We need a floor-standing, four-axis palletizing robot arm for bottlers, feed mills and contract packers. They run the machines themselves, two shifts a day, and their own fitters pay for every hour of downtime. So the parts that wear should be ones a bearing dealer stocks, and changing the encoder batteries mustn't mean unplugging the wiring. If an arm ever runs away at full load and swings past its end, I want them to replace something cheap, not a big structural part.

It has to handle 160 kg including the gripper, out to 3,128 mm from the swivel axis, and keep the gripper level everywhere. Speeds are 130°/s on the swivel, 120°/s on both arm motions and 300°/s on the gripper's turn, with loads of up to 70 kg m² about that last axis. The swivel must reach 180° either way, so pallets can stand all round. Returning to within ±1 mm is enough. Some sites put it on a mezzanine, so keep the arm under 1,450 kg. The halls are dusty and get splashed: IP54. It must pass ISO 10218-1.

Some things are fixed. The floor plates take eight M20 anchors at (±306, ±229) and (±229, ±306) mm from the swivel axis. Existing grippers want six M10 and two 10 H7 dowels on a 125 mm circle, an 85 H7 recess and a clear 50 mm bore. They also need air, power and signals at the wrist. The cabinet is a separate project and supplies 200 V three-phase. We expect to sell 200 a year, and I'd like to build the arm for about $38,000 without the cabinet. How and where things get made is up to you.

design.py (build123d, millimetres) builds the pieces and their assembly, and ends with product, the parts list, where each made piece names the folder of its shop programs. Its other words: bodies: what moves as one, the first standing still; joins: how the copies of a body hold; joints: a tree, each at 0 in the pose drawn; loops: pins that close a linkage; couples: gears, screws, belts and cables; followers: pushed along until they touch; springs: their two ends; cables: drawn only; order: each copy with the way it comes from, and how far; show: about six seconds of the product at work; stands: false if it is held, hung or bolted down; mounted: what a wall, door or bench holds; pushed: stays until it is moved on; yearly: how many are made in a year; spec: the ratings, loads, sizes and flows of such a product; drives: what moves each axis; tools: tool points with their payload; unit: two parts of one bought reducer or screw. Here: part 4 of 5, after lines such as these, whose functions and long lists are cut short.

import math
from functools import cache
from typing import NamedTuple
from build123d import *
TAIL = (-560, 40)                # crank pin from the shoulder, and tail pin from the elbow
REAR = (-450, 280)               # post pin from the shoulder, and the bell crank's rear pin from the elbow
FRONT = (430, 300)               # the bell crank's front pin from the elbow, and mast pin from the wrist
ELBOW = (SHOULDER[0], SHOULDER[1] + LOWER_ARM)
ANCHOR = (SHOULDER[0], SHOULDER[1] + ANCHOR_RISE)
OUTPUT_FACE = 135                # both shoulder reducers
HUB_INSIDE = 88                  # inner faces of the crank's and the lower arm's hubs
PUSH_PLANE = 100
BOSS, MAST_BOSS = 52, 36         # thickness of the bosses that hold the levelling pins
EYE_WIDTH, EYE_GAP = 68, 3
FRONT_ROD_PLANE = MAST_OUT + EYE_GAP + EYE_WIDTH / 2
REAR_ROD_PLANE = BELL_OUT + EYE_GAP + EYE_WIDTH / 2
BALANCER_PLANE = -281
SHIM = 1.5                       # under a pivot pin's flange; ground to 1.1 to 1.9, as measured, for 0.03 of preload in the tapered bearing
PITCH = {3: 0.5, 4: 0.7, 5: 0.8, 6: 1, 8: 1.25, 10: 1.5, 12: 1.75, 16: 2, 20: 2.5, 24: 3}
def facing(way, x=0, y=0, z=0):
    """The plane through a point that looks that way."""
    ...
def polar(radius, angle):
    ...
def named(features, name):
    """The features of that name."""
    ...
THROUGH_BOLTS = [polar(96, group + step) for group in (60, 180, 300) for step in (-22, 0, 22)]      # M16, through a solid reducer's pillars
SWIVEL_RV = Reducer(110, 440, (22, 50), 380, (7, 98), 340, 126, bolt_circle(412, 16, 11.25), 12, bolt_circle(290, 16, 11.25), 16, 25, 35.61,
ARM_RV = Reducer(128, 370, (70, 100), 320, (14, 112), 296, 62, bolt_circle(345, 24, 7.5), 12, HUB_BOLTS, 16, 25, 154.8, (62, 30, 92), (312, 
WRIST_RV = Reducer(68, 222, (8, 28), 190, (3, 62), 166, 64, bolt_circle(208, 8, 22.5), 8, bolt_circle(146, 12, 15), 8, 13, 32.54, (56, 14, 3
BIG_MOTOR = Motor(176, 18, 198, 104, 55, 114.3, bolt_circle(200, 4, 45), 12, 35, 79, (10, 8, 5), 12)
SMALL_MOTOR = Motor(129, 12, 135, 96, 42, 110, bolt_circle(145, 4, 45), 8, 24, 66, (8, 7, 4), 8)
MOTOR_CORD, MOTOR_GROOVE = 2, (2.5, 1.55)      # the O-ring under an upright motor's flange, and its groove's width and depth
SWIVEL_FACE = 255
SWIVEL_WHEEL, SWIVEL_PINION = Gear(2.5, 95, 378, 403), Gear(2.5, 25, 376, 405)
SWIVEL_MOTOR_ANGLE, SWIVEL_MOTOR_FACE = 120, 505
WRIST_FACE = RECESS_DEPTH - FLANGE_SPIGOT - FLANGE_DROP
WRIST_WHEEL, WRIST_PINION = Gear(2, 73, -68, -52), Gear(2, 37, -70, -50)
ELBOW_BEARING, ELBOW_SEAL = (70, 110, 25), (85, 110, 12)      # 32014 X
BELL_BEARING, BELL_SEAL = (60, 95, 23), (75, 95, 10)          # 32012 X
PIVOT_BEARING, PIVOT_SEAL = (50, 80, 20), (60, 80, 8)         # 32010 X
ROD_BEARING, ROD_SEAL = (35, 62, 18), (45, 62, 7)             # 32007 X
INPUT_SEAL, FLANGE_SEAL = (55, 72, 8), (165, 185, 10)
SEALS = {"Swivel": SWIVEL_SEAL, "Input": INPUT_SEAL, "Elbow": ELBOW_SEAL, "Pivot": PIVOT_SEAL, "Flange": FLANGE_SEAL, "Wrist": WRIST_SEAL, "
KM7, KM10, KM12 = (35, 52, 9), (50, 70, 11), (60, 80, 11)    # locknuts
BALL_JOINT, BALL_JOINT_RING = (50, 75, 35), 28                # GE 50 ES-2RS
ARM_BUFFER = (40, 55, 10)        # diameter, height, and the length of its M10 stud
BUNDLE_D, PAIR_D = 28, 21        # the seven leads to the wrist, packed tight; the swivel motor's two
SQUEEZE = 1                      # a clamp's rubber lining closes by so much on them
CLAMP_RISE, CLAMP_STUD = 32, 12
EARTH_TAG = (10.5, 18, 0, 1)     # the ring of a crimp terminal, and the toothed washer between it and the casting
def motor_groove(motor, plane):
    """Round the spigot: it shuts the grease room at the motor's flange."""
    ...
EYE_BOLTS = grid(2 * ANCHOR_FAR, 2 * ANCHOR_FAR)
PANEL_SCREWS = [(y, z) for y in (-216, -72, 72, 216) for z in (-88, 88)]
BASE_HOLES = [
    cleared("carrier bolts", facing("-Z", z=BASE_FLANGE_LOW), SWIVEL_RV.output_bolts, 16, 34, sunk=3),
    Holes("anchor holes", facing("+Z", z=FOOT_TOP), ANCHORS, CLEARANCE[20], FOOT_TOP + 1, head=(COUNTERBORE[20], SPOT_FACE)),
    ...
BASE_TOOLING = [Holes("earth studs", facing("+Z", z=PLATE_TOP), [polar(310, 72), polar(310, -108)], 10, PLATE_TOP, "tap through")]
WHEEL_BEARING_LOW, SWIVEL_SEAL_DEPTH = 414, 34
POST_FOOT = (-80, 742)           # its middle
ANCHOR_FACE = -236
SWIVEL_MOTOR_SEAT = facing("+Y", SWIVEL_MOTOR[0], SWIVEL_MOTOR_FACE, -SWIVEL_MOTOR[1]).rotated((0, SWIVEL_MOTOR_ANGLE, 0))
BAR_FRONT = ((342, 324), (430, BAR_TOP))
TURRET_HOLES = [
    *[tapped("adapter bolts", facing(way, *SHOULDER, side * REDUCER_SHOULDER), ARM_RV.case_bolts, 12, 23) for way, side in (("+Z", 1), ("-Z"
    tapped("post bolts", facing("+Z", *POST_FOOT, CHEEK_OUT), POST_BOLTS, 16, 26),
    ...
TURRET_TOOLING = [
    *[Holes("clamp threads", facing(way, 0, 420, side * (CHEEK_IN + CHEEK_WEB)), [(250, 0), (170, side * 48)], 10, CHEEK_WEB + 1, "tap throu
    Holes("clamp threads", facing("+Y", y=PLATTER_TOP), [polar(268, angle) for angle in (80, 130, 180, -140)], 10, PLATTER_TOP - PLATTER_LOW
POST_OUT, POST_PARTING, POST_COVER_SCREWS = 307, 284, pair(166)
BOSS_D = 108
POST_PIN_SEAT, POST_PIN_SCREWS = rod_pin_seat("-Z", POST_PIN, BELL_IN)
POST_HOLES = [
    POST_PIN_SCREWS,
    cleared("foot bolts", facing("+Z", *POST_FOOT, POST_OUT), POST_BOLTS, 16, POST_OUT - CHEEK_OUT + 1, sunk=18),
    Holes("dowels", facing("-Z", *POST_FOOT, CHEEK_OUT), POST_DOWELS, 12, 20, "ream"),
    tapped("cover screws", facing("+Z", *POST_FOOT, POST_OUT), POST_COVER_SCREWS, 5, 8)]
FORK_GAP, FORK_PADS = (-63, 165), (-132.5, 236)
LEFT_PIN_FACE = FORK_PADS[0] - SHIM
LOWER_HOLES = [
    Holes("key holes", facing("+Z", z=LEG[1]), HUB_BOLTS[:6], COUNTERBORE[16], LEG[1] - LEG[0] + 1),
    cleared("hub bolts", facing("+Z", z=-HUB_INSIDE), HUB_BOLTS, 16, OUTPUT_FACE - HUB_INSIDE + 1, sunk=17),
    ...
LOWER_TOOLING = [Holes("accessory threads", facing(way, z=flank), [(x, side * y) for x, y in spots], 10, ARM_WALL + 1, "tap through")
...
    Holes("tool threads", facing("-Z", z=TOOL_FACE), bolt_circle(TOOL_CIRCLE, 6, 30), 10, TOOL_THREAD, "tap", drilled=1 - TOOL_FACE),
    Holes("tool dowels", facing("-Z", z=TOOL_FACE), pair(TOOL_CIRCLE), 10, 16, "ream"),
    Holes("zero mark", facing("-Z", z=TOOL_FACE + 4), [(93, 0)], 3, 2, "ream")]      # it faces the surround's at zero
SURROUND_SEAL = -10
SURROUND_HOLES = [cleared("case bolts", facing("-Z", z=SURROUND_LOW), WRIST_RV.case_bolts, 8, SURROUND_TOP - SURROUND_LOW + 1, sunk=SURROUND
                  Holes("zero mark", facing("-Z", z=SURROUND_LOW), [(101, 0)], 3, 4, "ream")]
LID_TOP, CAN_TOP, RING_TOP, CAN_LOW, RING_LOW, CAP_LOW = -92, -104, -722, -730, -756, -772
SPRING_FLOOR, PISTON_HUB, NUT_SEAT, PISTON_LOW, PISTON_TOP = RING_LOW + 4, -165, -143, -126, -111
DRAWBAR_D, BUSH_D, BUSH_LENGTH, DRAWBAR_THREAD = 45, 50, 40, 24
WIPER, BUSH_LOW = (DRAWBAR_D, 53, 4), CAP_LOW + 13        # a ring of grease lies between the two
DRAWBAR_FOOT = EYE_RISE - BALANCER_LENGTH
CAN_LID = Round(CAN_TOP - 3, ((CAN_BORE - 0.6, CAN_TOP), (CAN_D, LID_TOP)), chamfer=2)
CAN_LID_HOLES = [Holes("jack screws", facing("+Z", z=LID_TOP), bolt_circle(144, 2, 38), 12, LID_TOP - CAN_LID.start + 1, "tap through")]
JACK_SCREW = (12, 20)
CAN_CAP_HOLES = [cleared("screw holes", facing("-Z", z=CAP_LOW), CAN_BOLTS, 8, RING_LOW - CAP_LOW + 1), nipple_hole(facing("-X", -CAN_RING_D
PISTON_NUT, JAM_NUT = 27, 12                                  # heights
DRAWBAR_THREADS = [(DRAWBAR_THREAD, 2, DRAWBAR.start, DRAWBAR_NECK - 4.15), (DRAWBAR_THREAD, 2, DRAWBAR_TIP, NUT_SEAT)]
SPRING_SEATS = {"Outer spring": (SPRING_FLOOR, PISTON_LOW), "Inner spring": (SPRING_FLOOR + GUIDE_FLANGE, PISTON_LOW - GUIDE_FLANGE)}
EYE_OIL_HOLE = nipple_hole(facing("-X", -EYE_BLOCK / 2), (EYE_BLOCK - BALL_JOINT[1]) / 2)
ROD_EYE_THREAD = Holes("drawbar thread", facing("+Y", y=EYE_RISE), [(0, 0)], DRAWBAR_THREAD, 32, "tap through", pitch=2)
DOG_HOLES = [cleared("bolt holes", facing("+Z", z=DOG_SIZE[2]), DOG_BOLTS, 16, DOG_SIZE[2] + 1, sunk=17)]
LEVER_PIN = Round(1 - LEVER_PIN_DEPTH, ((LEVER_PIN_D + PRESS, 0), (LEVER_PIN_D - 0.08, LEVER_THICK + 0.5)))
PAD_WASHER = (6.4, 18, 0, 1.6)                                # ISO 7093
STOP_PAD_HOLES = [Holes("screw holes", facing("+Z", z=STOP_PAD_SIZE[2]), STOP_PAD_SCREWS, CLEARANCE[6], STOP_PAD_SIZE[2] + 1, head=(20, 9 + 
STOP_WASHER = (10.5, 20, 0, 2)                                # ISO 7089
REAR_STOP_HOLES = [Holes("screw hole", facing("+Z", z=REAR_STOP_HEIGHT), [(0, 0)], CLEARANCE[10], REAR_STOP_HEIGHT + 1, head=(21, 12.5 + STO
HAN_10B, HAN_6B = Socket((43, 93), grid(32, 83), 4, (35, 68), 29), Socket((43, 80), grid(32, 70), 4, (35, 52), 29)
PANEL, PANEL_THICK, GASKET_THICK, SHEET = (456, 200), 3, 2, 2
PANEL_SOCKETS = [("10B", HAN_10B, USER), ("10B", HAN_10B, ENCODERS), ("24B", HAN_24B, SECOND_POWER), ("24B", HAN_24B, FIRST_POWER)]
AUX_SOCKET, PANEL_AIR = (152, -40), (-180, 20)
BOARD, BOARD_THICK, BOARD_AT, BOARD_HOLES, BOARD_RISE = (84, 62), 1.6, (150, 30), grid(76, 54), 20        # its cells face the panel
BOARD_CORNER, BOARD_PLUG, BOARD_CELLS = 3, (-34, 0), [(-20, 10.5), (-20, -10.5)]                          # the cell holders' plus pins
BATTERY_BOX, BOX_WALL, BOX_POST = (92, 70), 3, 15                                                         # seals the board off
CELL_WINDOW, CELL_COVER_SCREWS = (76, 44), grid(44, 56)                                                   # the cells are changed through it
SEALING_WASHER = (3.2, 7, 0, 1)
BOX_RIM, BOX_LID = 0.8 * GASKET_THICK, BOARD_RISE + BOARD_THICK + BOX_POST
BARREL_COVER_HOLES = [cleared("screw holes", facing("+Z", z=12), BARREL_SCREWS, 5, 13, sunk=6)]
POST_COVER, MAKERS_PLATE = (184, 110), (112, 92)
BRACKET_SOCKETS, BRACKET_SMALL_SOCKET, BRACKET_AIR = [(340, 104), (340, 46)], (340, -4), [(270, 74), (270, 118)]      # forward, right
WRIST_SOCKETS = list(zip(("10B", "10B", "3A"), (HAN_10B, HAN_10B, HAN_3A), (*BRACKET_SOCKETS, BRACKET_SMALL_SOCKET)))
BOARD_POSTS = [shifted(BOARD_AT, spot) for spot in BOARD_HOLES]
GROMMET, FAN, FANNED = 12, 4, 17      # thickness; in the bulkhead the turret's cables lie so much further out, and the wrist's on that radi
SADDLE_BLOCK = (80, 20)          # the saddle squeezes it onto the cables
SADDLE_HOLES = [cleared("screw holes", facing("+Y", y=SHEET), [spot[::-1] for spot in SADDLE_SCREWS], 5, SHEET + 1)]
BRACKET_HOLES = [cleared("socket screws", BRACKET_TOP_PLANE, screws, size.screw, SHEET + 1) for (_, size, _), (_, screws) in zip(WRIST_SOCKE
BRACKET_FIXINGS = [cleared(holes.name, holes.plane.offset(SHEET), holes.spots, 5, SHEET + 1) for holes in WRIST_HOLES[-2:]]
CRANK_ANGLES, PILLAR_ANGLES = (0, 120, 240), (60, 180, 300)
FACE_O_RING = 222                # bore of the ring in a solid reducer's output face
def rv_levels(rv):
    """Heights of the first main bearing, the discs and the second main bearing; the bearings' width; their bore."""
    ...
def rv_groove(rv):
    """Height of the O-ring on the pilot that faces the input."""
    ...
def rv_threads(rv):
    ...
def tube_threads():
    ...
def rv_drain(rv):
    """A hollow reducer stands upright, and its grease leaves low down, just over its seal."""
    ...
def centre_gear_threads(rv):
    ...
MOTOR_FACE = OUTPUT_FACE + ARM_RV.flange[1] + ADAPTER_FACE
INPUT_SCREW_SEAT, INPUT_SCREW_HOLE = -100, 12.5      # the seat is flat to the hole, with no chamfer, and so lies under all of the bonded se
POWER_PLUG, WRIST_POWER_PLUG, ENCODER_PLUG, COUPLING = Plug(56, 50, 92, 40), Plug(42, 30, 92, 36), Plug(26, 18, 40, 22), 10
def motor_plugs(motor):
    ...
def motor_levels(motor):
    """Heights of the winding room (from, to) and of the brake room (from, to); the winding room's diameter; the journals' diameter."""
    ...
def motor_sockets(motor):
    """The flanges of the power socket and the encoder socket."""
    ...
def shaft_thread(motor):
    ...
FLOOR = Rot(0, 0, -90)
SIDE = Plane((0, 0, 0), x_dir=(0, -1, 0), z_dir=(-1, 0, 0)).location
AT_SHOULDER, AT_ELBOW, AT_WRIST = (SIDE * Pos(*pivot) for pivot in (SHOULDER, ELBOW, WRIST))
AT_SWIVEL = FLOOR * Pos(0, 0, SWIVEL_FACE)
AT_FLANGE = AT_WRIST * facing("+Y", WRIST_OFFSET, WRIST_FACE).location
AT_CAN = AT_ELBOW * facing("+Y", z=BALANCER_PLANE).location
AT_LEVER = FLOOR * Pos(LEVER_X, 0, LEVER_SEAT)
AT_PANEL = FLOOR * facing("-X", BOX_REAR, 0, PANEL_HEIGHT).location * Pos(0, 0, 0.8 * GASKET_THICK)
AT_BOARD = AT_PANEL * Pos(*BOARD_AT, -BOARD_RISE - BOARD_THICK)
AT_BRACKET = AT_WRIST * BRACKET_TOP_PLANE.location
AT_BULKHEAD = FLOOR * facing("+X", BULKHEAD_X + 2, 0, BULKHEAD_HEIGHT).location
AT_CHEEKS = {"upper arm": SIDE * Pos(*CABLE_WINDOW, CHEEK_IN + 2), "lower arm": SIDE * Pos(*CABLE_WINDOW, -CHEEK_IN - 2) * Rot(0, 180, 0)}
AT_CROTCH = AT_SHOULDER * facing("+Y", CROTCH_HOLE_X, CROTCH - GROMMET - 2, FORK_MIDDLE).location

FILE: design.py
AT_EXIT = AT_ELBOW * underside(CABLE_EXIT).offset(-TRIM_GAP).location
AT_HATCHES = [AT_ELBOW * underside(x).offset(PAD_RISE).location for x in HATCHES]
AT_SADDLE = AT_ELBOW * underside(SADDLE_X).location * Plane((0, 0, PAD_RISE), x_dir=(0, 1, 0), z_dir=(1, 0, 0)).location
AT_RIBBON = AT_SADDLE * Pos(0, SADDLE_BLOCK[1] / 2 - SQUEEZE / 2)
AT_TIES = [SIDE * Plane(at, x_dir=(way[2], 0, -way[0]), z_dir=way).location for at, way in (((272, 372, 262), (-4, -3, 8)), ((186, 342, 366), (-6, 1, 8)))]
UP, DOWN, LEFT, RIGHT, FORWARD, BACK = (0, 0, 1), (0, 0, -1), (1, 0, 0), (-1, 0, 0), (0, -1, 0), (0, 1, 0)
HALF_TURN = Rot(0, 0, 180)
PLACES, BODIES, JOINS, PLUGS, CLAMPS, TAGS, SHELLS = {}, {"base": []}, [], {}, {}, {}, []


def up(z):
    return Pos(0, 0, z)


def down(z):
    """At z, turned over."""
    return facing("-Z", z=z).location


def point(place):
    return [round(c, 3) for c in place.position]


def axis_of(place, sign=1):
    return [round(sign * c, 6) + 0 for c in Plane(place).z_dir]


def spots(frame, features, name=None):
    """Where screw heads bear in the holes of that name."""
    chosen = named(features, name) if name else features
    return [frame * place for holes in chosen for place in holes.places(-holes.head[1] if holes.head else 0)]


# ---------------------------------------------------------------- steps of assembly
def fit(piece, body, *places):
    """Notes copies of a piece on a body, and gives their names."""
    known = PLACES.setdefault(piece, [])
    names = [f"{piece}-{len(known) + k + 1}" for k in range(len(places))]
    known.extend(places)
    BODIES.setdefault(body, []).extend(names)
    return names


def step(names, way, travel):
    return {"put": names, "from": list(way), "travel": travel}


def put(piece, body, places, travel, pressed_into=None):
    """Copies that come in along their own axis, from above or, if travel is negative, from below."""
    places = places if isinstance(places, list) else [places]
    names = fit(piece, body, *places)
    if pressed_into:
        JOINS.extend([name, pressed_into, "press"] for name in names)
    return step(names, axis_of(places[0], math.copysign(1, travel)), abs(travel))


def screws(size, length, body, places, painted=False):
    return put(f"{'Painted screw' if painted else 'Screw'} M{size}x{length}", body, places, length + 2)


def led(straight, *moves):
    """The same step, along several moves (way, distance) from its place outward."""
    return {"put": straight["put"], "path": [[c * distance for c in way] for way, distance in moves]}


def group(name, *steps):
    return {"group": name, "steps": list(steps)}


def tapered(name, place, shaft_body, housing_body, housing, travel=60):
    """A tapered roller bearing; its cup is pressed into the housing."""
    names = fit(f"{name} cone", shaft_body, place) + fit(f"{name} cup", housing_body, place)
    JOINS.append([names[1], housing, "press"])
    return step(names, axis_of(place, -1), travel)


def ball_bearing(name, place, shaft_body, housing_body, travel):
    names = fit(f"{name} inner ring", shaft_body, place) + fit(f"{name} outer ring", housing_body, place)
    return step(names, axis_of(place, math.copysign(1, travel)), abs(travel))


def o_ring(bore, body, place):
    return {"put": fit(f"O-ring {bore}", body, place), "in_place": "opened"}


def motor_ring(motor, body, seat):
    groove = motor_groove(motor, seat)
    return put(f"Motor O-ring {groove.inside}", body, seat * up(MOTOR_CORD / 2 - groove.depth), 10)


def pivot_seal(kind, body, face, housing):
    """It is pressed in flush with a face, with its lip outward; its back stays 1 or more off the bearing's cone."""
    return put(f"{kind} seal", body, face * up(-SEALS[kind][2]), 20, housing)


def pilot_ring(rv, body, place):
    return o_ring(round(rv.case_d - 2 * O_RING_DEPTH), body, place * up(rv_groove(rv) + O_RING_WIDTH / 2))


def tube_ring(rv, body, place):
    return o_ring(round(rv.bore - 2 * O_RING_DEPTH), body, place * up(TUBE_GROOVE + O_RING_WIDTH / 2))


def reducer(name, rv, place, case_body, carrier_body):
    first, discs, second, _, _ = rv_levels(rv)
    return (fit(f"{name} reducer case", case_body, place) + fit(f"{name} reducer carrier", carrier_body, place)
            + fit(f"{name} output seal", case_body, place * up(rv.case[0]))
            + fit(f"{name} main bearing", carrier_body, place * up(first), place * up(second))
            + fit(f"{name} cycloid disc", carrier_body, place * up(discs), place * up((discs + second) / 2))
            + fit(f"{name} crankshaft", carrier_body, *[place * Pos(*polar(rv.cranks[0], angle)) for angle in CRANK_ANGLES]))


def dowel(name, rv, place, body):
    """It is pressed into the carrier of the reducer that was fitted last."""
    at, d, length = rv.dowel
    carrier = f"{name} reducer carrier"
    return put(f"Dowel {d}", body, place * Pos(*at, -length / 2), -length, f"{carrier}-{len(PLACES[carrier])}")


def servo(name, motor, place, body, rotor_body, turned):
    """A motor with its key; turned: how its frame is clocked."""
    front, back = motor_levels(motor)[:2]
    frame = place * Rot(0, 0, turned)
    names = (fit(f"{name} frame", body, frame) + fit(f"{name} stator", body, frame) + fit(f"{name} rotor", rotor_body, place)
             + fit(f"{name} bearing", body, frame * up(front - 12), frame * up(back)) + fit(f"{name} seal", body, frame * down(front - 13))
             + fit(f"{name} brake", body, frame) + fit(f"{name} encoder", body, frame))
    return [step(names, UP, 10), step(fit(f"{name} key", rotor_body, place), [round(c, 6) + 0 for c in Plane(place).x_dir], 12)]


def plugs(axis, motor, frame, body, turns):
    """The power plug and the encoder plug, clocked by turns."""
    PLUGS[axis] = [frame * socket.location * Rot(0, 0, turn) for socket, turn in zip(motor_sockets(motor), turns)]
    return [put(piece, body, place, 30) for piece, place in zip(("Power plug" if motor is BIG_MOTOR else "Wrist power plug", "Encoder plug"), PLUGS[axis])]


def motor_bolts(motor, place):
    return [place * Pos(x, y, motor.flange) for x, y in motor.bolts]


def socket(name, size, body, place, length=10):
    return [put(f"Socket {name}", body, place, 30), screws(size.screw, length, body, [place * Pos(x, y, 4) for x, y in size.screws])]


def sealed_socket(name, size, place):
    """A socket on the wrist bracket; its screws go on into its back shell."""
    SHELLS.append(place * down(-SHEET) * HALF_TURN)
    housing, fixing = socket(name, size, "wrist", place, 16)
    return [housing, put(f"Back shell {name}", "wrist", SHELLS[-1], 20), fixing]


def clamp(name, body, place, piece="Harness clamp"):
    CLAMPS[name] = place * facing("+X", z=CLAMP_RISE).location
    return put(piece, body, place, 30)


def earthed(name, body, place, length=12):
    """An earth lead's tag, screwed onto a toothed washer that bites the casting's bare face."""
    TAGS[name] = place * up(EARTH_TAG[3])
    return [put("Toothed washer", body, place, 20), put("Earth tag", body, TAGS[name], 20), screws(10, length, body, TAGS[name] * up(EARTH_TAG[3]))]


def blanked(body, places):
    """Shuts through threads, from each side in turn."""
    ways = {tuple(axis_of(place)) for place in places}
    return [put("Blanking screw", body, [place for place in places if tuple(axis_of(place)) == way], 15) for way in sorted(ways)]


def air_port(body, place, thickness):
    return [put("Air port", body, place, 30), put("Air port nut", body, place * down(-thickness), 24)]


def base_steps():
    eyes = [place * Rot(0, 0, 0 if x > 0 else 90) for place, (x, _) in zip(spots(FLOOR, BASE_HOLES, "eye bolts"), EYE_BOLTS)]
    barrel, washer = FLOOR * named(BASE_HOLES, "barrel screws")[0].plane.location, AT_LEVER * up(LEVER_PIN.outside[-1][1])
    return [
        put("Base", "base", FLOOR, 10), put("Eye bolt", "base", eyes, 40),
        put("Buffer", "base", spots(FLOOR, BASE_HOLES, "buffers"), 40), put("Lever pin", "base", AT_LEVER, 100, "Base-1"), put("Stop lever", "stop lever", AT_LEVER, 40),
        put("End washer", "base", washer, 20), screws(12, 30, "base", washer * up(END_WASHER.outside[0][1]), painted=True),
        *[put(piece, "base", spots(FLOOR, BASE_HOLES, "switch"), 40) for piece in ("Reference switch", "Lock nut M12")],
        put("Grease plug", "base", spots(FLOOR, BASE_HOLES, "side ports"), 20), put("Bulkhead grommet", "base", AT_BULKHEAD, -250, "Base-1"),
        *earthed("site", "base", spots(FLOOR, BASE_TOOLING)[0]),
        put("Barrel cover", "base", barrel, 20), screws(5, 16, "base", spots(barrel, BARREL_COVER_HOLES))]


def swivel_steps():
    wheel = AT_SWIVEL * Rot(0, 0, SWIVEL_MOTOR_ANGLE)
    wheel_face = wheel * up(SWIVEL_WHEEL.low - SWIVEL_FACE)
    motor, liner = SIDE * SWIVEL_MOTOR_SEAT.location, AT_SWIVEL * up(SWIVEL_TUBE_TOP)
    dog = SIDE * named(TURRET_HOLES, "dog bolts")[0].plane.location
    pad = SIDE * named(TURRET_HOLES, "stop pad screws")[0].plane.location
    rear_stop, crank_stop = spots(SIDE, TURRET_HOLES, "stops")
    low, high = map(Vector, BAR_FRONT)
    plate = SIDE * Plane(high + (low - high).normalized() * (MAKERS_PLATE[1] / 2 + 34), x_dir=(0, 0, -1), z_dir=(high - low).cross(Vector(0, 0, 1))).location
    JOINS.append(["Makers plate-1", "Turret-1", "glue"])
    return [
        group("swivel drive",
              step(reducer("Swivel", SWIVEL_RV, AT_SWIVEL, "turret", "base") + fit("Swivel centre gear", "swivel wheel", wheel), UP, 10),
              pilot_ring(SWIVEL_RV, "turret", AT_SWIVEL), dowel("Swivel", SWIVEL_RV, AT_SWIVEL, "base"), put("Swivel wheel", "swivel wheel", wheel_face, 20),
              screws(8, 25, "swivel wheel", spots(wheel_face, SWIVEL_WHEEL_HOLES)),
              ball_bearing("Swivel wheel bearing", FLOOR * up(WHEEL_BEARING_LOW), "swivel wheel", "turret", 30)),
        group("swivel tube", put("Swivel tube", "base", AT_SWIVEL, 10), tube_ring(SWIVEL_RV, "base", AT_SWIVEL)),
        group("turret",
              put("Turret", "turret", SIDE, 10), put("Swivel seal", "turret", FLOOR * down(WHEEL_BEARING_LOW + SWIVEL_SEAL_DEPTH), 200, "Turret-1"),
              step(["@swivel drive"], DOWN, 200),
              screws(12, 50, "turret", [AT_SWIVEL * down(SWIVEL_RV.flange[0]) * Pos(*spot) for spot in SWIVEL_RV.case_bolts]),
              step(["@swivel tube"], DOWN, 220), screws(6, 20, "base", spots(AT_SWIVEL, SWIVEL_TUBE_HOLES)),
              put("Tube liner", "base", liner, 230), put("Liner ring", "base", liner * down(LINER_RING_TOP - LINER_GROOVE + LINER_RING[2]), 20),
              put("Stop dog", "turret", dog, 60), screws(16, 80, "turret", spots(dog, DOG_HOLES))),
        step(["@turret"], UP, 60), screws(16, 55, "base", spots(FLOOR, BASE_HOLES, "carrier bolts")),
        put("Grease plug", "turret", spots(SIDE, TURRET_HOLES, "grease inlet"), 20), put("Grease plug", "turret", spots(AT_SWIVEL, [rv_drain(SWIVEL_RV)]), 40),
        put("Arm buffer", "turret", crank_stop, 15), put("Rear stop", "turret", rear_stop, 15), put("Stop washer", "turret", spots(rear_stop, REAR_STOP_HOLES), 30),
        screws(10, 55, "turret", [place * up(STOP_WASHER[3]) for place in spots(rear_stop, REAR_STOP_HOLES)]),
        clamp("turret", "turret", *spots(SIDE, TURRET_HOLES, "harness clamp")),
        clamp("swivel", "turret", spots(SIDE, TURRET_HOLES, "motor cable clamp")[0] * HALF_TURN, "Motor cable clamp"), *earthed("turret", "turret", *spots(SIDE, TURRET_HOLES, "earth screw")),
        *earthed("cheek", "turret", spots(SIDE, TURRET_TOOLING)[0]), *[put("Cheek grommet", "turret", place, 30, "Turret-1") for place in AT_CHEEKS.values()],
        put("Makers plate", "turret", plate, 20),
        group("swivel motor",
              *servo("Main motor", BIG_MOTOR, motor, "turret", "swivel rotor", 180), put("Swivel pinion", "swivel rotor", motor, -80),
              put("Pinion washer 12", "swivel rotor", motor * down(SWIVEL_WASHER_SEAT), 30), screws(12, 60, "swivel rotor", motor * down(SWIVEL_WASHER_SEAT - 4))),
        motor_ring(BIG_MOTOR, "turret", motor), step(["@swivel motor"], UP, 150), screws(12, 40, "turret", motor_bolts(BIG_MOTOR, motor)),
        *plugs("swivel", BIG_MOTOR, motor * HALF_TURN, "turret", (180, -90)),
        put("Stop pad", "turret", pad, 30), put("Pad washer", "turret", spots(pad, STOP_PAD_HOLES), 20),
        screws(6, 20, "turret", [place * up(PAD_WASHER[3]) for place in spots(pad, STOP_PAD_HOLES)])]


def post_steps():
    cover = SIDE * Pos(*POST_FOOT, POST_OUT)
    return [
        put("Dowel 12", "turret", [place * up(-18) for place in spots(SIDE, TURRET_HOLES, "post dowels")], 30, "Turret-1"),
        put("Levelling post", "turret", SIDE, 40), screws(16, 60, "turret", spots(SIDE, POST_HOLES, "foot bolts")),
        put("Post cover", "turret", cover, 20), screws(5, 10, "turret", [cover * Pos(x, y, SHEET) for x, y in POST_COVER_SCREWS])]


def shoulder_reducer_steps(body, output):
    """output: the reducer's output face, looking outward. The crank's is bolted to it through its carrier, before the adapter shuts it."""
    piece, turned = ("Right adapter", 0) if body == "crank" else ("Left adapter", 180)
    adapter = output * up(ARM_RV.flange[1]) * Rot(0, 0, turned)
    _, _, second, width, _ = rv_levels(ARM_RV)
    return [
        group(f"{body} reducer", step(reducer("Arm", ARM_RV, output, "turret", body), UP, 10), pilot_ring(ARM_RV, "turret", output),
              o_ring(FACE_O_RING + 1, body, output * up(O_RING_DEPTH - O_RING / 2)), dowel("Arm", ARM_RV, output, body)),
        step([f"@{body} reducer"], axis_of(output), 150),
        *([put("Hard washer", body, [output * Pos(x, y, second + width) for x, y in THROUGH_BOLTS], 30),
           screws(16, 140, body, [output * Pos(x, y, second + width + HARD_WASHER[3]) for x, y in THROUGH_BOLTS])] if body == "crank" else []),
        group(f"{body} adapter", put(piece, "turret", adapter, 10), put("Input seal", "turret", adapter * down(ADAPTER_SEAL + INPUT_SEAL[2]), -30, f"{piece}-1"),
              put("Grease plug", "turret", spots(adapter, ADAPTER_HOLES, "grease inlet and vent"), 20)),
        step([f"@{body} adapter"], axis_of(output), 60), screws(12, 80, "turret", spots(adapter, ADAPTER_HOLES, "flange holes"), painted=body != "crank")]

def shoulder_motor_steps(body, output):
    motor = output * up(MOTOR_FACE - OUTPUT_FACE)
    turned, outlets = (0, (90, -90)) if body == "crank" else (-90, (90, 90))
    return [
        group(f"{body} motor", *servo("Main motor", BIG_MOTOR, motor, "turret", f"{body} rotor", turned), put("Input gear", f"{body} rotor", motor, -80),
              put("Input washer", f"{body} rotor", motor * down(INPUT_SCREW_SEAT), 90), put("Screw M12x50", f"{body} rotor", motor * down(INPUT_SCREW_SEAT - INPUT_WASHER[3]), 130)),
        step([f"@{body} motor"], axis_of(output), 200), screws(12, 35, "turret", motor_bolts(BIG_MOTOR, motor)),
        *plugs("upper arm" if body == "crank" else body, BIG_MOTOR, motor * Rot(0, 0, turned), "turret", outlets)]


def shoulder_steps():
    """From left to right, so that every screw is driven straight through the right cheek while that is empty."""
    right, left = AT_SHOULDER * up(OUTPUT_FACE), AT_SHOULDER * down(-OUTPUT_FACE)
    journal, journal_screws = AT_SHOULDER * down(HUB_INSIDE), spots(AT_SHOULDER, CRANK_HOLES, "journal screws")
    accessory, *spare = spots(AT_SHOULDER, LOWER_TOOLING)
    return [
        *shoulder_reducer_steps("lower arm", left),
        group("lower arm",
              put("Lower arm", "lower arm", AT_SHOULDER, 10), screws(10, 12, "lower arm", accessory), *blanked("lower arm", spare),
              put("Crotch grommet", "lower arm", AT_CROTCH, 30, "Lower arm-1")),
        led({"put": ["@lower arm"]}, (RIGHT, 24), (UP, 600)), put("Painted screw M16x55", "lower arm", spots(AT_SHOULDER, LOWER_HOLES, "hub bolts"), 420),
        put("Grease plug", "lower arm", spots(AT_SHOULDER, LOWER_HOLES, "grease outlet"), 20), *earthed("lower arm", "lower arm", *spots(AT_SHOULDER, LOWER_HOLES, "earth screw")),
        clamp("lower arm", "lower arm", spots(AT_SHOULDER, LOWER_HOLES, "harness clamp")[0] * Rot(0, 0, 90)),
        group("journal", put("Crank journal", "crank", journal, 10), ball_bearing("Crank bearing", journal * up(JOURNAL_BEARING), "crank", "lower arm", -50),
              put("Journal spacer", "crank", journal, -30)),
        step(["@journal"], RIGHT, 250),
        group("crank",
              put("Crank", "crank", AT_SHOULDER, 10), put("Grease plug", "crank", spots(AT_SHOULDER, CRANK_HOLES, "grease outlet"), 20),
              *[put("Arm buffer", "crank", place, 15) for place in spots(AT_SHOULDER, CRANK_HOLES, "buffers")]),
        led({"put": ["@crank"]}, (RIGHT, 10), (BACK, 700)),
        put("Bonded seal", "crank", journal_screws, 150), put("Screw M10x55", "crank", [place * up(BONDED_SEAL[3]) for place in journal_screws], 200),
        *shoulder_reducer_steps("crank", right), *shoulder_motor_steps("crank", right), *shoulder_motor_steps("lower arm", left)]


def upper_arm_steps():
    steps = [put("Upper arm", "upper arm", AT_ELBOW, 10)]
    for seats, kind, bearing, depth, shaft in (("elbow bearing seat", "Elbow", ELBOW_BEARING, ELBOW_SEAT_DEPTH, "lower arm"),
                                               ("wrist bearing seat", "Pivot", PIVOT_BEARING, WRIST_SEAT_DEPTH, "wrist")):
        for seat in named(UPPER_SEATS, seats):
            face = AT_ELBOW * seat.plane.location
            steps += [tapered(f"{kind} bearing", face * down(bearing[2] - depth), shaft, "upper arm", "Upper arm-1"), pivot_seal(kind, "upper arm", face, "Upper arm-1")]
    steps += [
        *[put("Flush nipple", "upper arm", AT_ELBOW * lug, 15) for lug in (up(LUG_GAP[0]), down(LUG_GAP[1]))],
        *blanked("upper arm", spots(AT_ELBOW, UPPER_TOOLING)), {"put": fit("Exit grommet", "upper arm", AT_EXIT), "in_place": "opened"},
        *earthed("upper arm", "upper arm", *spots(AT_ELBOW, UPPER_HOLES, "earth screw"), length=16)]
    for name, hatch in zip(("rear hatch", "front hatch"), AT_HATCHES):
        steps += [group(name, put("Hatch cover", "upper arm", hatch, 10), clamp(name, "upper arm", hatch * down(0)), put("Nut M10", "upper arm", hatch * up(SHEET), 20)),
                  step([f"@{name}"], axis_of(hatch), 70), screws(6, 16, "upper arm", [hatch * Pos(a, b, SHEET) for a, b in HATCH_SCREWS])]
    steps += [step(fit("Saddle insert", "upper arm", AT_RIBBON * up(-GROMMET / 2)), axis_of(AT_EXIT), 30), step(fit("Harness saddle", "upper arm", AT_SADDLE), axis_of(AT_EXIT), 30),
              screws(5, 10, "upper arm", spots(AT_SADDLE, SADDLE_HOLES))]
    left, right = AT_ELBOW * down(LEFT_PIN_FACE), AT_ELBOW * up(FORK_PADS[1])
    return [group("upper arm", *steps), step(["@upper arm"], UP, 300),
            put("Right elbow pin", "lower arm", right, 130), screws(10, 25, "lower arm", spots(right, RIGHT_ELBOW_HOLES), painted=True),
            put("Elbow shim", "lower arm", left * up(-SHIM), 20), put("Left elbow pin", "lower arm", left, 130),
            screws(10, 30, "lower arm", spots(left, LEFT_ELBOW_HOLES, "flange holes"), painted=True)]


def eye_steps(kind, bearing, spacer, middle, shaft_body, rod_body, rod):
    """Two tapered bearings back to back in a rod's eye, with the spacer that sets their preload."""
    inner = EYE_WIDTH / 2 - (ROD_BEARING_DEPTH if kind == "Rod" else PUSH_BEARING_DEPTH)
    return [tapered(f"{kind} bearing", middle * up(-inner - bearing[2]), shaft_body, rod_body, rod), put(spacer, shaft_body, middle * up(-inner), 60),
            tapered(f"{kind} bearing", middle * down(inner + bearing[2]), shaft_body, rod_body, rod)]


def push_rod_steps():
    ends = (("crank", AT_SHOULDER * Pos(*TAIL)), ("upper arm", AT_ELBOW * Pos(*TAIL)))
    steps, pins = [put("Push rod", "push rod", ends[0][1] * up(PUSH_PLANE), 10)], []
    for body, end in ends:
        middle, pin = end * up(PUSH_PLANE), end * up(FORK_FACE)
        steps += [*eye_steps("Pivot", PIVOT_BEARING, "Push rod spacer", middle, body, "push rod", "Push rod-1"),
                  *[pivot_seal("Pivot", "push rod", middle * face, "Push rod-1") for face in (down(-EYE_WIDTH / 2), up(EYE_WIDTH / 2))]]
        pins += [put("Push rod pin", body, pin, 150), screws(8, 30, body, spots(pin, PUSH_PIN_HOLES, "flange holes"), painted=True),
                 put("Push rod sleeve", body, pin * up(PUSH_NUT_FACE), -50), put("Locknut KM10", body, pin * down(PUSH_NUT_FACE), 20),
                 put("Grease nipple", body, spots(pin, PUSH_PIN_HOLES, "nipple"), 15)]
    return [group("push rod", *steps), step(["@push rod"], BACK, 200), *pins]


def wrist_steps():
    wheel = AT_FLANGE * Rot(0, 0, 90)
    wheel_face = wheel * up(WRIST_WHEEL.low - WRIST_FACE)
    motor = AT_WRIST * WRIST_MOTOR_SEAT.location * Rot(0, 0, 90)
    return [
        group("wrist drive",
              step(reducer("Wrist", WRIST_RV, AT_FLANGE, "wrist", "flange") + fit("Wrist centre gear", "wrist wheel", wheel), UP, 10),
              pilot_ring(WRIST_RV, "wrist", AT_FLANGE), dowel("Wrist", WRIST_RV, AT_FLANGE, "flange"), put("Grease plug", "wrist", spots(AT_FLANGE, [rv_drain(WRIST_RV)]), 20),
              put("Wrist wheel", "wrist wheel", wheel_face, 20), screws(6, 16, "wrist wheel", spots(wheel_face, WRIST_WHEEL_HOLES)),
              ball_bearing("Wrist wheel bearing", AT_FLANGE * up(WRIST_BEARING_LOW - WRIST_FACE), "wrist wheel", "wrist", 20)),
        group("wrist tube", put("Wrist tube", "flange", AT_FLANGE, 10), tube_ring(WRIST_RV, "flange", AT_FLANGE)),
        group("surround", put("Flange surround", "wrist", AT_FLANGE, 10), put("Flange seal", "wrist", AT_FLANGE * up(SURROUND_SEAL), 30, "Flange surround-1")),
        group("wrist motor",
              *servo("Wrist motor", SMALL_MOTOR, motor, "wrist", "wrist rotor", 180), put("Wrist pinion", "wrist rotor", motor, -70),
              put("Pinion washer 8", "wrist rotor", motor * down(WRIST_WASHER_SEAT), 20), screws(8, 25, "wrist rotor", motor * down(WRIST_WASHER_SEAT - 3))),
        group("bracket",
              put("Wrist bracket", "wrist", AT_WRIST, 10),
              *[s for x, z in BRACKET_AIR for s in air_port("wrist", AT_BRACKET * Pos(x, -z), SHEET)],
              *[s for name, size, (x, z) in WRIST_SOCKETS for s in sealed_socket(name, size, AT_BRACKET * Pos(x, -z) * Rot(0, 0, 90))]),
        group("wrist",
              put("Wrist housing", "wrist", AT_WRIST, 10),
              put("Wrist seal", "wrist", AT_FLANGE * down(WRIST_BEARING_LOW + WRIST_SEAL_DEPTH - WRIST_FACE), 110, "Wrist housing-1"),
              step(["@wrist drive"], DOWN, 100), step(["@wrist tube"], DOWN, 140), step(["@surround"], DOWN, 30),
              screws(8, 45, "wrist", spots(AT_FLANGE, SURROUND_HOLES, "case bolts"), painted=True),
              put("Tool flange", "flange", AT_FLANGE, -40), screws(8, 25, "flange", spots(AT_FLANGE, TOOL_FLANGE_HOLES, "output bolts")),
              put("Grease plug", "wrist", spots(AT_WRIST, WRIST_HOLES, "grease inlet"), 20), clamp("wrist", "wrist", *spots(AT_WRIST, WRIST_HOLES, "harness clamp")),
              motor_ring(SMALL_MOTOR, "wrist", motor), step(["@wrist motor"], UP, 100), screws(8, 30, "wrist", motor_bolts(SMALL_MOTOR, motor)),
              *plugs("flange", SMALL_MOTOR, motor * HALF_TURN, "wrist", (180, -90)),
              step(["@bracket"], UP, 200), *[screws(5, 10, "wrist", spots(AT_WRIST, [holes])) for holes in BRACKET_FIXINGS]),
        step(["@wrist"], FORWARD, 200),
        *[s for seat in named(WRIST_SEATS, "pivot seat") for pin in [AT_WRIST * seat.plane.location * up(SHIM)]
          for s in (put("Wrist shim", "wrist", pin * up(-SHIM), 20), put("Wrist pin", "wrist", pin, 90),
                    screws(8, 25, "wrist", spots(pin, WRIST_PIN_HOLES, "flange holes"), painted=True), put("Flush nipple", "wrist", spots(pin, WRIST_PIN_HOLES, "grease way"), 15))]]


def rod_pin_steps(body, pin):
    piece, boss = ("Mast pin", MAST_BOSS) if body == "wrist" else ("Rod pin", BOSS)
    _, flange, nipple = levelling_pin(boss)
    return [put(piece, body, pin, 140), screws(8, 25, body, spots(pin, [flange]), painted=True), put("Grease nipple", body, spots(pin, [nipple]), 15)]


def rod_group(piece, body, place, ends):
    steps = [put(piece, body, place, 10)]
    for shaft, pin in ends:
        middle = pin * up(-EYE_GAP - EYE_WIDTH / 2)
        steps += [*eye_steps("Rod", ROD_BEARING, "Rod spacer", middle, shaft, body, f"{piece}-1"), pivot_seal("Rod", body, middle * up(EYE_WIDTH / 2), f"{piece}-1")]
    return group(body, *steps)


def rod_end_steps(body, place, holes, ends):
    """Each cap slides in over its locknut by hand, with its O-ring greased. Its set screw goes down onto the groove's floor with 1.2 N m."""
    steps = []
    for (shaft, pin), mouth in zip(ends, spots(place, holes, "set screws")):
        cap, name = pin * down(-EYE_GAP - EYE_WIDTH), f"{body} cap at the {shaft}"
        steps += [put("Locknut KM7", shaft, pin * down(ROD_NUT_FACE), 20),
                  group(name, put("Rod cap", body, cap, 10), {"put": fit("Cap O-ring", body, cap * up(-CAP_RING_AT)), "in_place": "opened"}), step([f"@{name}"], axis_of(cap), 20),
                  put("Cap set screw", body, mouth * up(CAP_SCREW[1] - (BOSS_D - CAP_DOG_GROOVE[0]) / 2), 30)]
    return steps


def levelling_steps():
    rear = (("turret", SIDE * POST_PIN_SEAT.plane.location * up(-BOSS)), ("bell crank", AT_ELBOW * BELL_REAR_SEAT.plane.location * up(-BOSS)))
    front = (("bell crank", AT_ELBOW * BELL_FRONT_SEAT.plane.location * up(-BOSS)), ("wrist", AT_WRIST * MAST_PIN_SEAT.plane.location * up(-MAST_BOSS)))
    rear_rod, front_rod = AT_SHOULDER * Pos(*REAR, REAR_ROD_PLANE) * Rot(0, 0, 90), AT_ELBOW * Pos(*FRONT, FRONT_ROD_PLANE)
    cap = AT_ELBOW * up(BELL_HUB[1])
    return [
        *rod_pin_steps(*front[1]), rod_group("Front rod", "front rod", front_rod, front), step(["@front rod"], RIGHT, 100),
        group("bell crank",
              put("Bell crank", "bell crank", AT_ELBOW, 10),
              tapered("Bell bearing", AT_ELBOW * up(BELL_SHOULDER[0] - BELL_BEARING[2]), "lower arm", "bell crank", "Bell crank-1"),
              put("Bell spacer", "lower arm", AT_ELBOW * up(BELL_SHOULDER[0]), 60),
              tapered("Bell bearing", AT_ELBOW * down(BELL_SHOULDER[1] + BELL_BEARING[2]), "lower arm", "bell crank", "Bell crank-1"),
              pivot_seal("Bell", "bell crank", AT_ELBOW * down(BELL_HUB[0]), "Bell crank-1"),
              put("Flush nipple", "bell crank", spots(AT_ELBOW, BELL_HOLES, "grease way"), 15), *rod_pin_steps(*rear[1])),
        step(["@bell crank"], RIGHT, 120), put("Locknut KM12", "lower arm", AT_ELBOW * up(BELL_SHOULDER[1] + BELL_BEARING[2]), 30),
        put("Hub cap", "bell crank", cap, 20), screws(6, 20, "bell crank", spots(cap, HUB_CAP_HOLES), painted=True),
        *rod_pin_steps(*front[0]), *rod_end_steps("front rod", front_rod, FRONT_ROD_HOLES, front),
        *rod_pin_steps(*rear[0]), rod_group("Rear rod", "rear rod", rear_rod, rear), step(["@rear rod"], RIGHT, 100),
        *rod_end_steps("rear rod", rear_rod, REAR_ROD_HOLES, rear)]


def ball_joint(place, pin_body, eye_body, eye):
    names = fit("Joint ball", pin_body, place) + fit("Joint ring", eye_body, place)
    JOINS.append([names[1], eye, "press"])
    return step(names, LEFT, 60)


def balancer_steps():
    """The jack screws go in 4 proud of the lid's inside, so that the closed can has the pins' distance. Four M8 x 250 studs in every third thread of the ring, with nuts,
    draw the cap up its last 185, at 1.1 kN each; eight screws go in between them, and four more take their places. The jack screws are backed off once both eyes are pinned."""
    cap_screws = spots(AT_CAN, CAN_CAP_HOLES, "screw holes")
    top, foot = (SIDE * Pos(*pivot, BALANCER_PLANE) * Rot(0, 180, 0) for pivot in (ELBOW, ANCHOR))
    anchor = SIDE * down(ANCHOR_FACE) * Pos(ANCHOR[0], -ANCHOR[1])
    JOINS.extend([a, b, "weld"] for a, b in (("Can lid-1", "Can tube-1"), ("Can ring-1", "Can tube-1"), ("Top eye-1", "Can lid-1")))
    return [
        put("Anchor pin", "turret", anchor, 40), screws(10, 25, "turret", spots(anchor, ANCHOR_PIN_HOLES, "flange holes"), painted=True),
        group("piston", put("Piston", "drawbar", AT_CAN, 10), put("Spring guide", "drawbar", AT_CAN * down(PISTON_LOW), 50, "Piston-1"),
              {"put": fit("Wear band", "drawbar", AT_CAN), "in_place": "opened"}),
        group("drawbar", put("Drawbar", "drawbar", AT_CAN, 10), step(["@piston"], UP, 160), put("Piston nut", "drawbar", AT_CAN * up(NUT_SEAT), 40)),
        group("can cap",
              put("Can cap", "can", AT_CAN, 10), put("Drawbar bush", "can", AT_CAN * up(BUSH_LOW), 50, "Can cap-1"), put("Wiper", "can", AT_CAN * down(CAP_LOW + WIPER[2]), 20, "Can cap-1"),
              put("Spring guide", "can", AT_CAN * up(SPRING_FLOOR), 50, "Can cap-1"), put("Flush nipple", "can", spots(AT_CAN, CAN_CAP_HOLES, "grease way"), 15)),
        group("balancer",
              put("Can tube", "can", AT_CAN, 10), put("Can lid", "can", AT_CAN, 20), put("Can ring", "can", AT_CAN, -20), step(fit("Top eye", "can", top), UP, 20),
              ball_joint(top, "lower arm", "can", "Top eye-1"), put("Flush nipple", "can", spots(top, [EYE_OIL_HOLE]), 15),
              put("Jack screw", "can", [place * up(CAN_LID.start + JACK_SCREW[1] - LID_TOP) for place in spots(AT_CAN, CAN_LID_HOLES)], 25), step(["@drawbar"], DOWN, 700),
              *[put(name, "can", AT_CAN * up(low), -820) for name, (low, _) in SPRING_SEATS.items()],
              step(["@can cap"], DOWN, 320), *[screws(8, 30, "can", places, painted=True) for places in (cap_screws[1::3] + cap_screws[2::3], cap_screws[::3])],
              put("Jam nut", "drawbar", AT_CAN * up(DRAWBAR_FOOT), -40), step(fit("Rod eye", "drawbar", foot), DOWN, 40),
              ball_joint(foot, "turret", "drawbar", "Rod eye-1"), put("Flush nipple", "drawbar", spots(foot, [EYE_OIL_HOLE]), 15)),
        step(["@balancer"], LEFT, 80),
        *[s for body, end in (("lower arm", top), ("turret", foot)) for washer in [end * up(BALL_JOINT[2] / 2)]
          for s in (put("End washer", body, washer, 20), screws(12, 30, body, washer * up(END_WASHER.outside[0][1]), painted=True))]]


def panel_steps():
    face, box, anchors = AT_PANEL * up(PANEL_THICK), AT_PANEL * Pos(*BOARD_AT) * down(0), spots(FLOOR, BASE_HOLES, "anchor holes")
    lid, cover = box * up(BOX_LID + BOX_WALL), face * Pos(*BOARD_AT, 0.8 * GASKET_THICK)
    return [
        group("panel",
              put("Connector panel", "base", AT_PANEL, 10),
              *[s for name, size, at in PANEL_SOCKETS for s in socket(name, size, "base", face * Pos(*at))],
              *socket("6B", HAN_6B, "base", face * Pos(*AUX_SOCKET) * Rot(0, 0, 90)), *air_port("base", face * Pos(*PANEL_AIR), PANEL_THICK),
              put("Board post", "base", [AT_PANEL * Pos(*spot) * down(0) for spot in BOARD_POSTS], 10), put("Battery board", "base", AT_BOARD, -30),
              put("Box post", "base", [AT_BOARD * Pos(*spot) * down(0) for spot in BOARD_HOLES], 10), put("Battery box gasket", "base", box, 50), put("Battery box", "base", box, 50),
              put("Sealing washer", "base", [lid * Pos(*spot) for spot in BOARD_HOLES], 5), screws(3, 8, "base", [lid * Pos(*spot, 0.8 * SEALING_WASHER[3]) for spot in BOARD_HOLES]),
              put("Gland", "base", lid * Pos(*BOARD_PLUG), 12)),
        put("Panel gasket", "base", AT_PANEL * up(-0.8 * GASKET_THICK), 20), step(["@panel"], BACK, 80),
        screws(6, 16, "base", [face * Pos(*spot) for spot in PANEL_SCREWS]),
        put("Battery cover gasket", "base", face * Pos(*BOARD_AT), 40), put("Battery cover", "base", cover, 40), screws(4, 8, "base", [cover * Pos(*spot, SHEET) for spot in CELL_COVER_SCREWS]),
        *[led(put("Floor anchor", "base", [place for place in anchors if place.position.X * way[0] > 0], 40), (UP, 120), (way, 400)) for way in (LEFT, RIGHT)]]


ORDER = [*base_steps(), *swivel_steps(), *post_steps(), *shoulder_steps(), *upper_arm_steps(), *push_rod_steps(), *wrist_steps(), *levelling_steps(), *balancer_steps(),
         *panel_steps(), *[{"put": fit("Cable tie", "turret", place), "in_place": "tied"} for place in AT_TIES]]


# ---------------------------------------------------------------- parts list
WHITE, BLACK, BARE = "#f1efec paint", "#17181a paint", "steel"
IRON, LIGHT, ALLOY, CARBON, MILD, WELDABLE, CASED = "ductile iron", "aluminium A356", "alloy steel 42CrMo4", "steel C45", "mild steel S235", "structural steel S355", "case-hardening steel 16MnCr5"
MADE = {
    **dict.fromkeys(("Base", "Turret", "Levelling post", "Lower arm", "Crank", "Push rod", "Rear rod", "Front rod"), (IRON, WHITE)),
    **dict.fromkeys(("Upper arm", "Bell crank", "Wrist housing"), (LIGHT, WHITE)),
    **dict.fromkeys(("Rod pin", "Mast pin", "Push rod pin", "Wrist pin", "Left elbow pin", "Right elbow pin", "Anchor pin", "Stop lever"), (ALLOY, WHITE)),
    **dict.fromkeys(("Rod spacer", "Push rod spacer", "Push rod sleeve", "Bell spacer", "Journal spacer", "Crank journal", "Piston", "Swivel tube", "Wrist tube"), (CARBON, BARE)),
    **dict.fromkeys(("Swivel wheel", "Swivel pinion", "Wrist wheel", "Wrist pinion"), (CASED, BARE)),
    **dict.fromkeys(("Can tube", "Can lid", "Can ring", "Top eye"), (WELDABLE, WHITE)),
    **dict.fromkeys(("Can cap", "Rod eye", "End washer", "Flange surround", "Stop dog", "Rod cap"), (CARBON, WHITE)),
    "Hub cap": ("aluminium 6061-T6", WHITE),
    **dict.fromkeys(SPRING_SEATS, ("spring steel", "blackened steel")),
    **dict.fromkeys(("Post cover", "Hatch cover"), ("steel DC01", BLACK)),
    **dict.fromkeys(("Elbow shim", "Wrist shim"), ("steel DC01", BARE)),
    **dict.fromkeys(("Stop pad", "Spring guide", "Tube liner"), ("acetal (POM)", "black plastic")),
    **dict.fromkeys(("Battery cover gasket", "Panel gasket", "Bulkhead grommet", "Cheek grommet", "Crotch grommet", "Saddle insert"), ("rubber NBR", "black rubber")),
    "Right adapter": (IRON, BLACK), "Left adapter": (IRON, WHITE), "Makers plate": ("steel DC01", "#e2e2de paint"),
    "Tool flange": (CARBON, "blackened steel"), "Drawbar": (CARBON, "chrome"),
    "Barrel cover": ("aluminium 6061-T6", BLACK), "Wrist bracket": ("steel DC01", "#58595b paint"),
    "Connector panel": (MILD, WHITE), "Battery board": ("FR4", "green"),
    "Battery cover": ("steel DC01", WHITE), "Harness saddle": ("steel DC01", WHITE), "Lever pin": (ALLOY, BARE), "Rear stop": ("acetal (POM)", "black plastic")}


def thread(male, d, pitch, start, end):
    return {"male": male, "d": d, "pitch": pitch, "from": [0, 0, start], "to": [0, 0, end]}


def threads(*features):
    return [{"male": False, "d": holes.d, "pitch": holes.pitch or PITCH[holes.d], "from": point(mouth), "to": point(mouth * up(-holes.depth))}
            for holes in features if holes.kind.startswith("tap") for mouth in holes.places()]


def bought(name, grams, finish=BARE, material="steel", threads=()):
    return {"bought": name, "grams": grams, "finish": finish, "material": material, **({"threads": list(threads)} if threads else {})}

def reducer_parts(name, unit, rv, finish, case, carrier, bearing, cycloid, crankshaft):
    tapped_holes = threads(rv_threads(rv), *[tube_threads()] * (rv is SWIVEL_RV))
    return {f"{name} reducer case": bought(unit, case, finish, threads=threads(*[rv_drain(rv)] * (rv is not ARM_RV))),
            f"{name} reducer carrier": bought(unit, carrier, "blackened steel", threads=tapped_holes),
            f"{name} output seal": bought(unit, round(rv.seal[0] * rv.seal[1] / 25), "black rubber", "rubber NBR"),
            f"{name} main bearing": bought(unit, bearing), f"{name} cycloid disc": bought(unit, cycloid), f"{name} crankshaft": bought(unit, crankshaft)}


def motor_parts(name, unit, motor, frame, stator, rotor, bearing, brake, encoder):
    couplings = [{"male": True, "d": plug.thread, "pitch": 1.5, "from": point(plane.location), "to": point(plane.location * up(COUPLING))}
                 for plane, plug in zip(motor_sockets(motor), motor_plugs(motor))]
    return {f"{name} frame": bought(unit, frame, BLACK, "aluminium", couplings), f"{name} stator": bought(unit, stator, "copper"),
            f"{name} rotor": bought(unit, rotor, threads=threads(shaft_thread(motor))),
            f"{name} bearing": bought(unit, bearing), f"{name} seal": bought(unit, round(motor.shaft / 2), "black rubber", "rubber NBR"),
            f"{name} brake": bought(unit, brake, "zinc steel"), f"{name} encoder": bought(unit, encoder, "black plastic", "PC"),
            f"{name} key": bought("parallel key DIN 6885 A {}x{}x{}".format(*motor.key[:2], motor.shaft_length - 23), 30 if motor is BIG_MOTOR else 18)}


def bearing_parts(name, unit, parts, grams):
    return {f"{name} bearing {part}": bought(unit, round(grams * share)) for part, share in zip(parts, (0.6, 0.4))}


SWIVEL_UNIT, ARM_UNIT, WRIST_UNIT = "hollow cycloidal reducer, size 320C, 35.61:1", "cycloidal reducer, size 450E, 154.8:1", "hollow cycloidal reducer, size 50C, 32.54:1"
TAPERED, RINGS = ("cone", "cup"), ("inner ring", "outer ring")
SHORT_GRIP = ("Screw M4x8", "Screw M5x10", "Screw M6x16", "Screw M8x25", "Painted screw M10x25", "Painted screw M12x30")      # too little stretch to stay tight by preload alone
PLANNED_THREADS = {
    "Rod pin": [thread(True, *ROD_PIN_THREAD)], "Mast pin": [thread(True, *ROD_PIN_THREAD)],
    "Push rod pin": [thread(True, *PUSH_PIN_THREAD)], "Right elbow pin": [thread(True, *RIGHT_ELBOW_THREAD)],
    "Drawbar": [thread(True, *each) for each in DRAWBAR_THREADS], "Rod eye": threads(ROD_EYE_THREAD)}
PIECES = {
    **{name: {"folder": "motor_adapter" if "adapter" in name else name.lower().replace(" ", "_"), "material": material, "finish": finish,
              **({"threads": PLANNED_THREADS[name]} if name in PLANNED_THREADS else {})}
       for name, (material, finish) in MADE.items()},
    **{name: {"bought": f"ISO4762 {name.split()[-1]}", "finish": WHITE if name.startswith("Painted") else "blackened steel"} for name in PLACES if name.startswith(("Screw", "Painted screw"))},
    **{name: {"bought": f"ISO4762 {name.split()[-1]} with thread lock patch, DIN 267-28", "finish": WHITE if name.startswith("Painted") else "blackened steel"} for name in SHORT_GRIP},
    "Screw M12x60": {"bought": "ISO4762 M12x60 with thread lock patch, DIN 267-28", "finish": "blackened steel"},      # the swivel pinion's; to 15 N m only, as its washer spans the bore
    "Screw M16x80": {"bought": "ISO4762 M16x80 class 12.9", "finish": "blackened steel"},
    "Screw M16x140": {"bought": "ISO4762 M16x140 class 12.9", "finish": "blackened steel"},      # the crank's, tightened to 130 kN
    **{name: {"bought": f"ORING {name.split()[-1]}x{O_RING}", "material": "rubber NBR"} for name in PLACES if name.startswith("O-ring")},
    **{name: {"bought": f"ORING {name.split()[-1]}x{MOTOR_CORD}", "material": "rubber NBR"} for name in PLACES if name.startswith("Motor O-ring")},
    "Cap O-ring": {"bought": "ORING {}x{}".format(*CAP_RING), "material": "rubber NBR"},
    **{f"{name} seal": bought("lip seal DIN 3760 A {}x{}x{} NBR".format(*size), round(size[1] * size[2] / 25), "black rubber", "rubber NBR") for name, size in SEALS.items()},
    **reducer_parts("Swivel", SWIVEL_UNIT, SWIVEL_RV, BARE, 25000, 32000, 1900, 6200, 1300),
    "Swivel centre gear": bought(SWIVEL_UNIT, 2400, threads=threads(centre_gear_threads(SWIVEL_RV))),
    **reducer_parts("Arm", ARM_UNIT, ARM_RV, WHITE, 16000, 26000, 1700, 7400, 1650), "Input gear": bought(ARM_UNIT, 1250),
    **reducer_parts("Wrist", WRIST_UNIT, WRIST_RV, WHITE, 5400, 5200, 300, 1200, 130),
    "Wrist centre gear": bought(WRIST_UNIT, 800, threads=threads(centre_gear_threads(WRIST_RV))),
    **motor_parts("Main motor", "AC servo motor 200 V 5.9 kW, 28 N m, 24 V brake, absolute encoder, shaft oil seal", BIG_MOTOR, 10000, 9500, 6200, 370, 3200, 360),
    **motor_parts("Wrist motor", "AC servo motor 200 V 2 kW, 9.5 N m, 24 V brake, absolute encoder, shaft oil seal", SMALL_MOTOR, 3000, 2500, 2000, 150, 950, 250),
    **bearing_parts("Elbow", "tapered roller bearing 32014 X", TAPERED, 840), **bearing_parts("Bell", "tapered roller bearing 32012 X", TAPERED, 590),
    **bearing_parts("Pivot", "tapered roller bearing 32010 X", TAPERED, 370), **bearing_parts("Rod", "tapered roller bearing 32007 X", TAPERED, 220),
    **bearing_parts("Swivel wheel", "ball bearing 61828", RINGS, 950), **bearing_parts("Wrist wheel", "ball bearing 61815", RINGS, 150),
    **bearing_parts("Crank", "sealed spherical roller bearing BS2-2214-2RS", RINGS, 1800),
    "Joint ball": bought("spherical plain bearing GE 50 ES-2RS", 330), "Joint ring": bought("spherical plain bearing GE 50 ES-2RS", 230),
    **{f"Locknut {name}": bought(f"locknut {name} M{size[0]}x{pitch}, with locking insert", grams, "zinc steel", threads=[thread(False, size[0], pitch, 0, size[2])])
       for name, size, pitch, grams in (("KM7", KM7, 1.5, 70), ("KM10", KM10, 1.5, 140), ("KM12", KM12, 2, 160))},
    "Piston nut": bought("prevailing torque nut ISO 10512 M24x2, class 10", 125, threads=[thread(False, DRAWBAR_THREAD, 2, 0, PISTON_NUT)]),
    "Jam nut": bought("thin nut ISO 8675 M24x2", 58, "zinc steel", threads=[thread(False, DRAWBAR_THREAD, 2, 0, JAM_NUT)]),
    "Wear band": {**bought("guide tape 9.5x1.5, PTFE with bronze, cut to length", 22, "brown plastic", "PTFE"), "flexible": True},
    "Wiper": bought("rod wiper {}x{}x{}".format(*WIPER), 4, "black rubber", "rubber NBR"),
    "Drawbar bush": bought(f"wrapped bush ISO 3547 {DRAWBAR_D}x{BUSH_D}x{BUSH_LENGTH}, bronze with grease pockets", 130, "bronze", "phosphor bronze"),
    "Pinion washer 12": bought("washer ISO 7094 12", 43), "Pinion washer 8": bought("washer ISO 7094 8", 13), "Pad washer": bought("washer ISO 7093 6", 3, "zinc steel"),
    "Stop washer": bought("washer ISO 7089 10", 3.6, "zinc steel"),
    "Hard washer": bought("hardened chamfered washer EN 14399-6 M16", 15),
    "Dowel 12": {"bought": "ISO2338 12x36"}, "Dowel 6": {"bought": "ISO2338 6x16"}, "Nut M10": {"bought": "ISO4032 M10", "finish": "blackened steel"},
    "Grease plug": bought("taper screw plug DIN 906 M12x1.5, with thread sealant", 6, "blackened steel", threads=[thread(True, 12, 1.5, 0, -7)]),
    "Blanking screw": bought("set screw ISO 4026 M10x10 with locking patch", 5, WHITE, threads=[thread(True, 10, 1.5, 0, -10)]),
    "Bonded seal": bought("bonded sealing washer 10.4x16x1.5", 1, "zinc steel"), "Input washer": bought("bonded sealing washer 12.7x18x1.5", 1.3, "zinc steel"),
    "Jack screw": bought("set screw ISO 4026 M{}x{} with locking patch".format(*JACK_SCREW), 13, WHITE, threads=[thread(True, JACK_SCREW[0], PITCH[JACK_SCREW[0]], 0, -JACK_SCREW[1])]),
    "Cap set screw": bought("set screw ISO 4028 M{}x{} with locking and sealing patch, DIN 267-27".format(*CAP_SCREW), 1.5, WHITE,
                            threads=[thread(True, CAP_SCREW[0], PITCH[CAP_SCREW[0]], 0, CAP_DOG[1] - CAP_SCREW[1])]),
    "Flush nipple": bought("flush grease nipple DIN 3405 A M8", 3, "zinc steel", threads=[thread(True, 8, 1.25, 0, -6)]),
    "Arm buffer": bought("polyurethane buffer {}x{} with M10 stud".format(*ARM_BUFFER), 95, "black rubber", "rubber PU", [thread(True, 10, 1.5, 0, -ARM_BUFFER[2])]),
    **{name: bought(f"hinged cable clamp {bundle - SQUEEZE}, rubber-lined, with M10 stud", grams, "zinc steel", threads=[thread(True, 10, 1.5, 0, -CLAMP_STUD)])
       for name, bundle, grams in (("Harness clamp", BUNDLE_D, 65), ("Motor cable clamp", PAIR_D, 55))},
    "Exit grommet": bought("self-gripping edge trim for walls of 10 to 13, EPDM with steel clips, cut to length", 40, "black rubber", "rubber EPDM"),
    "Liner ring": {**bought("snap ring for shafts 110x1.6, flat wire", 24, "blackened steel", "spring steel"), "flexible": True},
    "Cable tie": bought("cable tie 120x4.8", 1, "white plastic", "PA6"),
    "Earth tag": bought("ring terminal DIN 46234 10-6", 1.6, "tin", "copper"), "Toothed washer": bought("toothed lock washer DIN 6797 A 10.5", 1.2, "zinc steel"),
    "Grease nipple": bought("grease nipple DIN 71412 A M10", 7, "zinc steel", threads=[thread(True, 10, 1.5, 0, -7)]),
    "Eye bolt": bought("eye bolt DIN 580 M20", 450, WHITE, threads=[thread(True, 20, 2.5, 0, -30)]),
    "Floor anchor": bought("floor anchor M20 with socket head, class 12.9", 190, "blackened steel"),
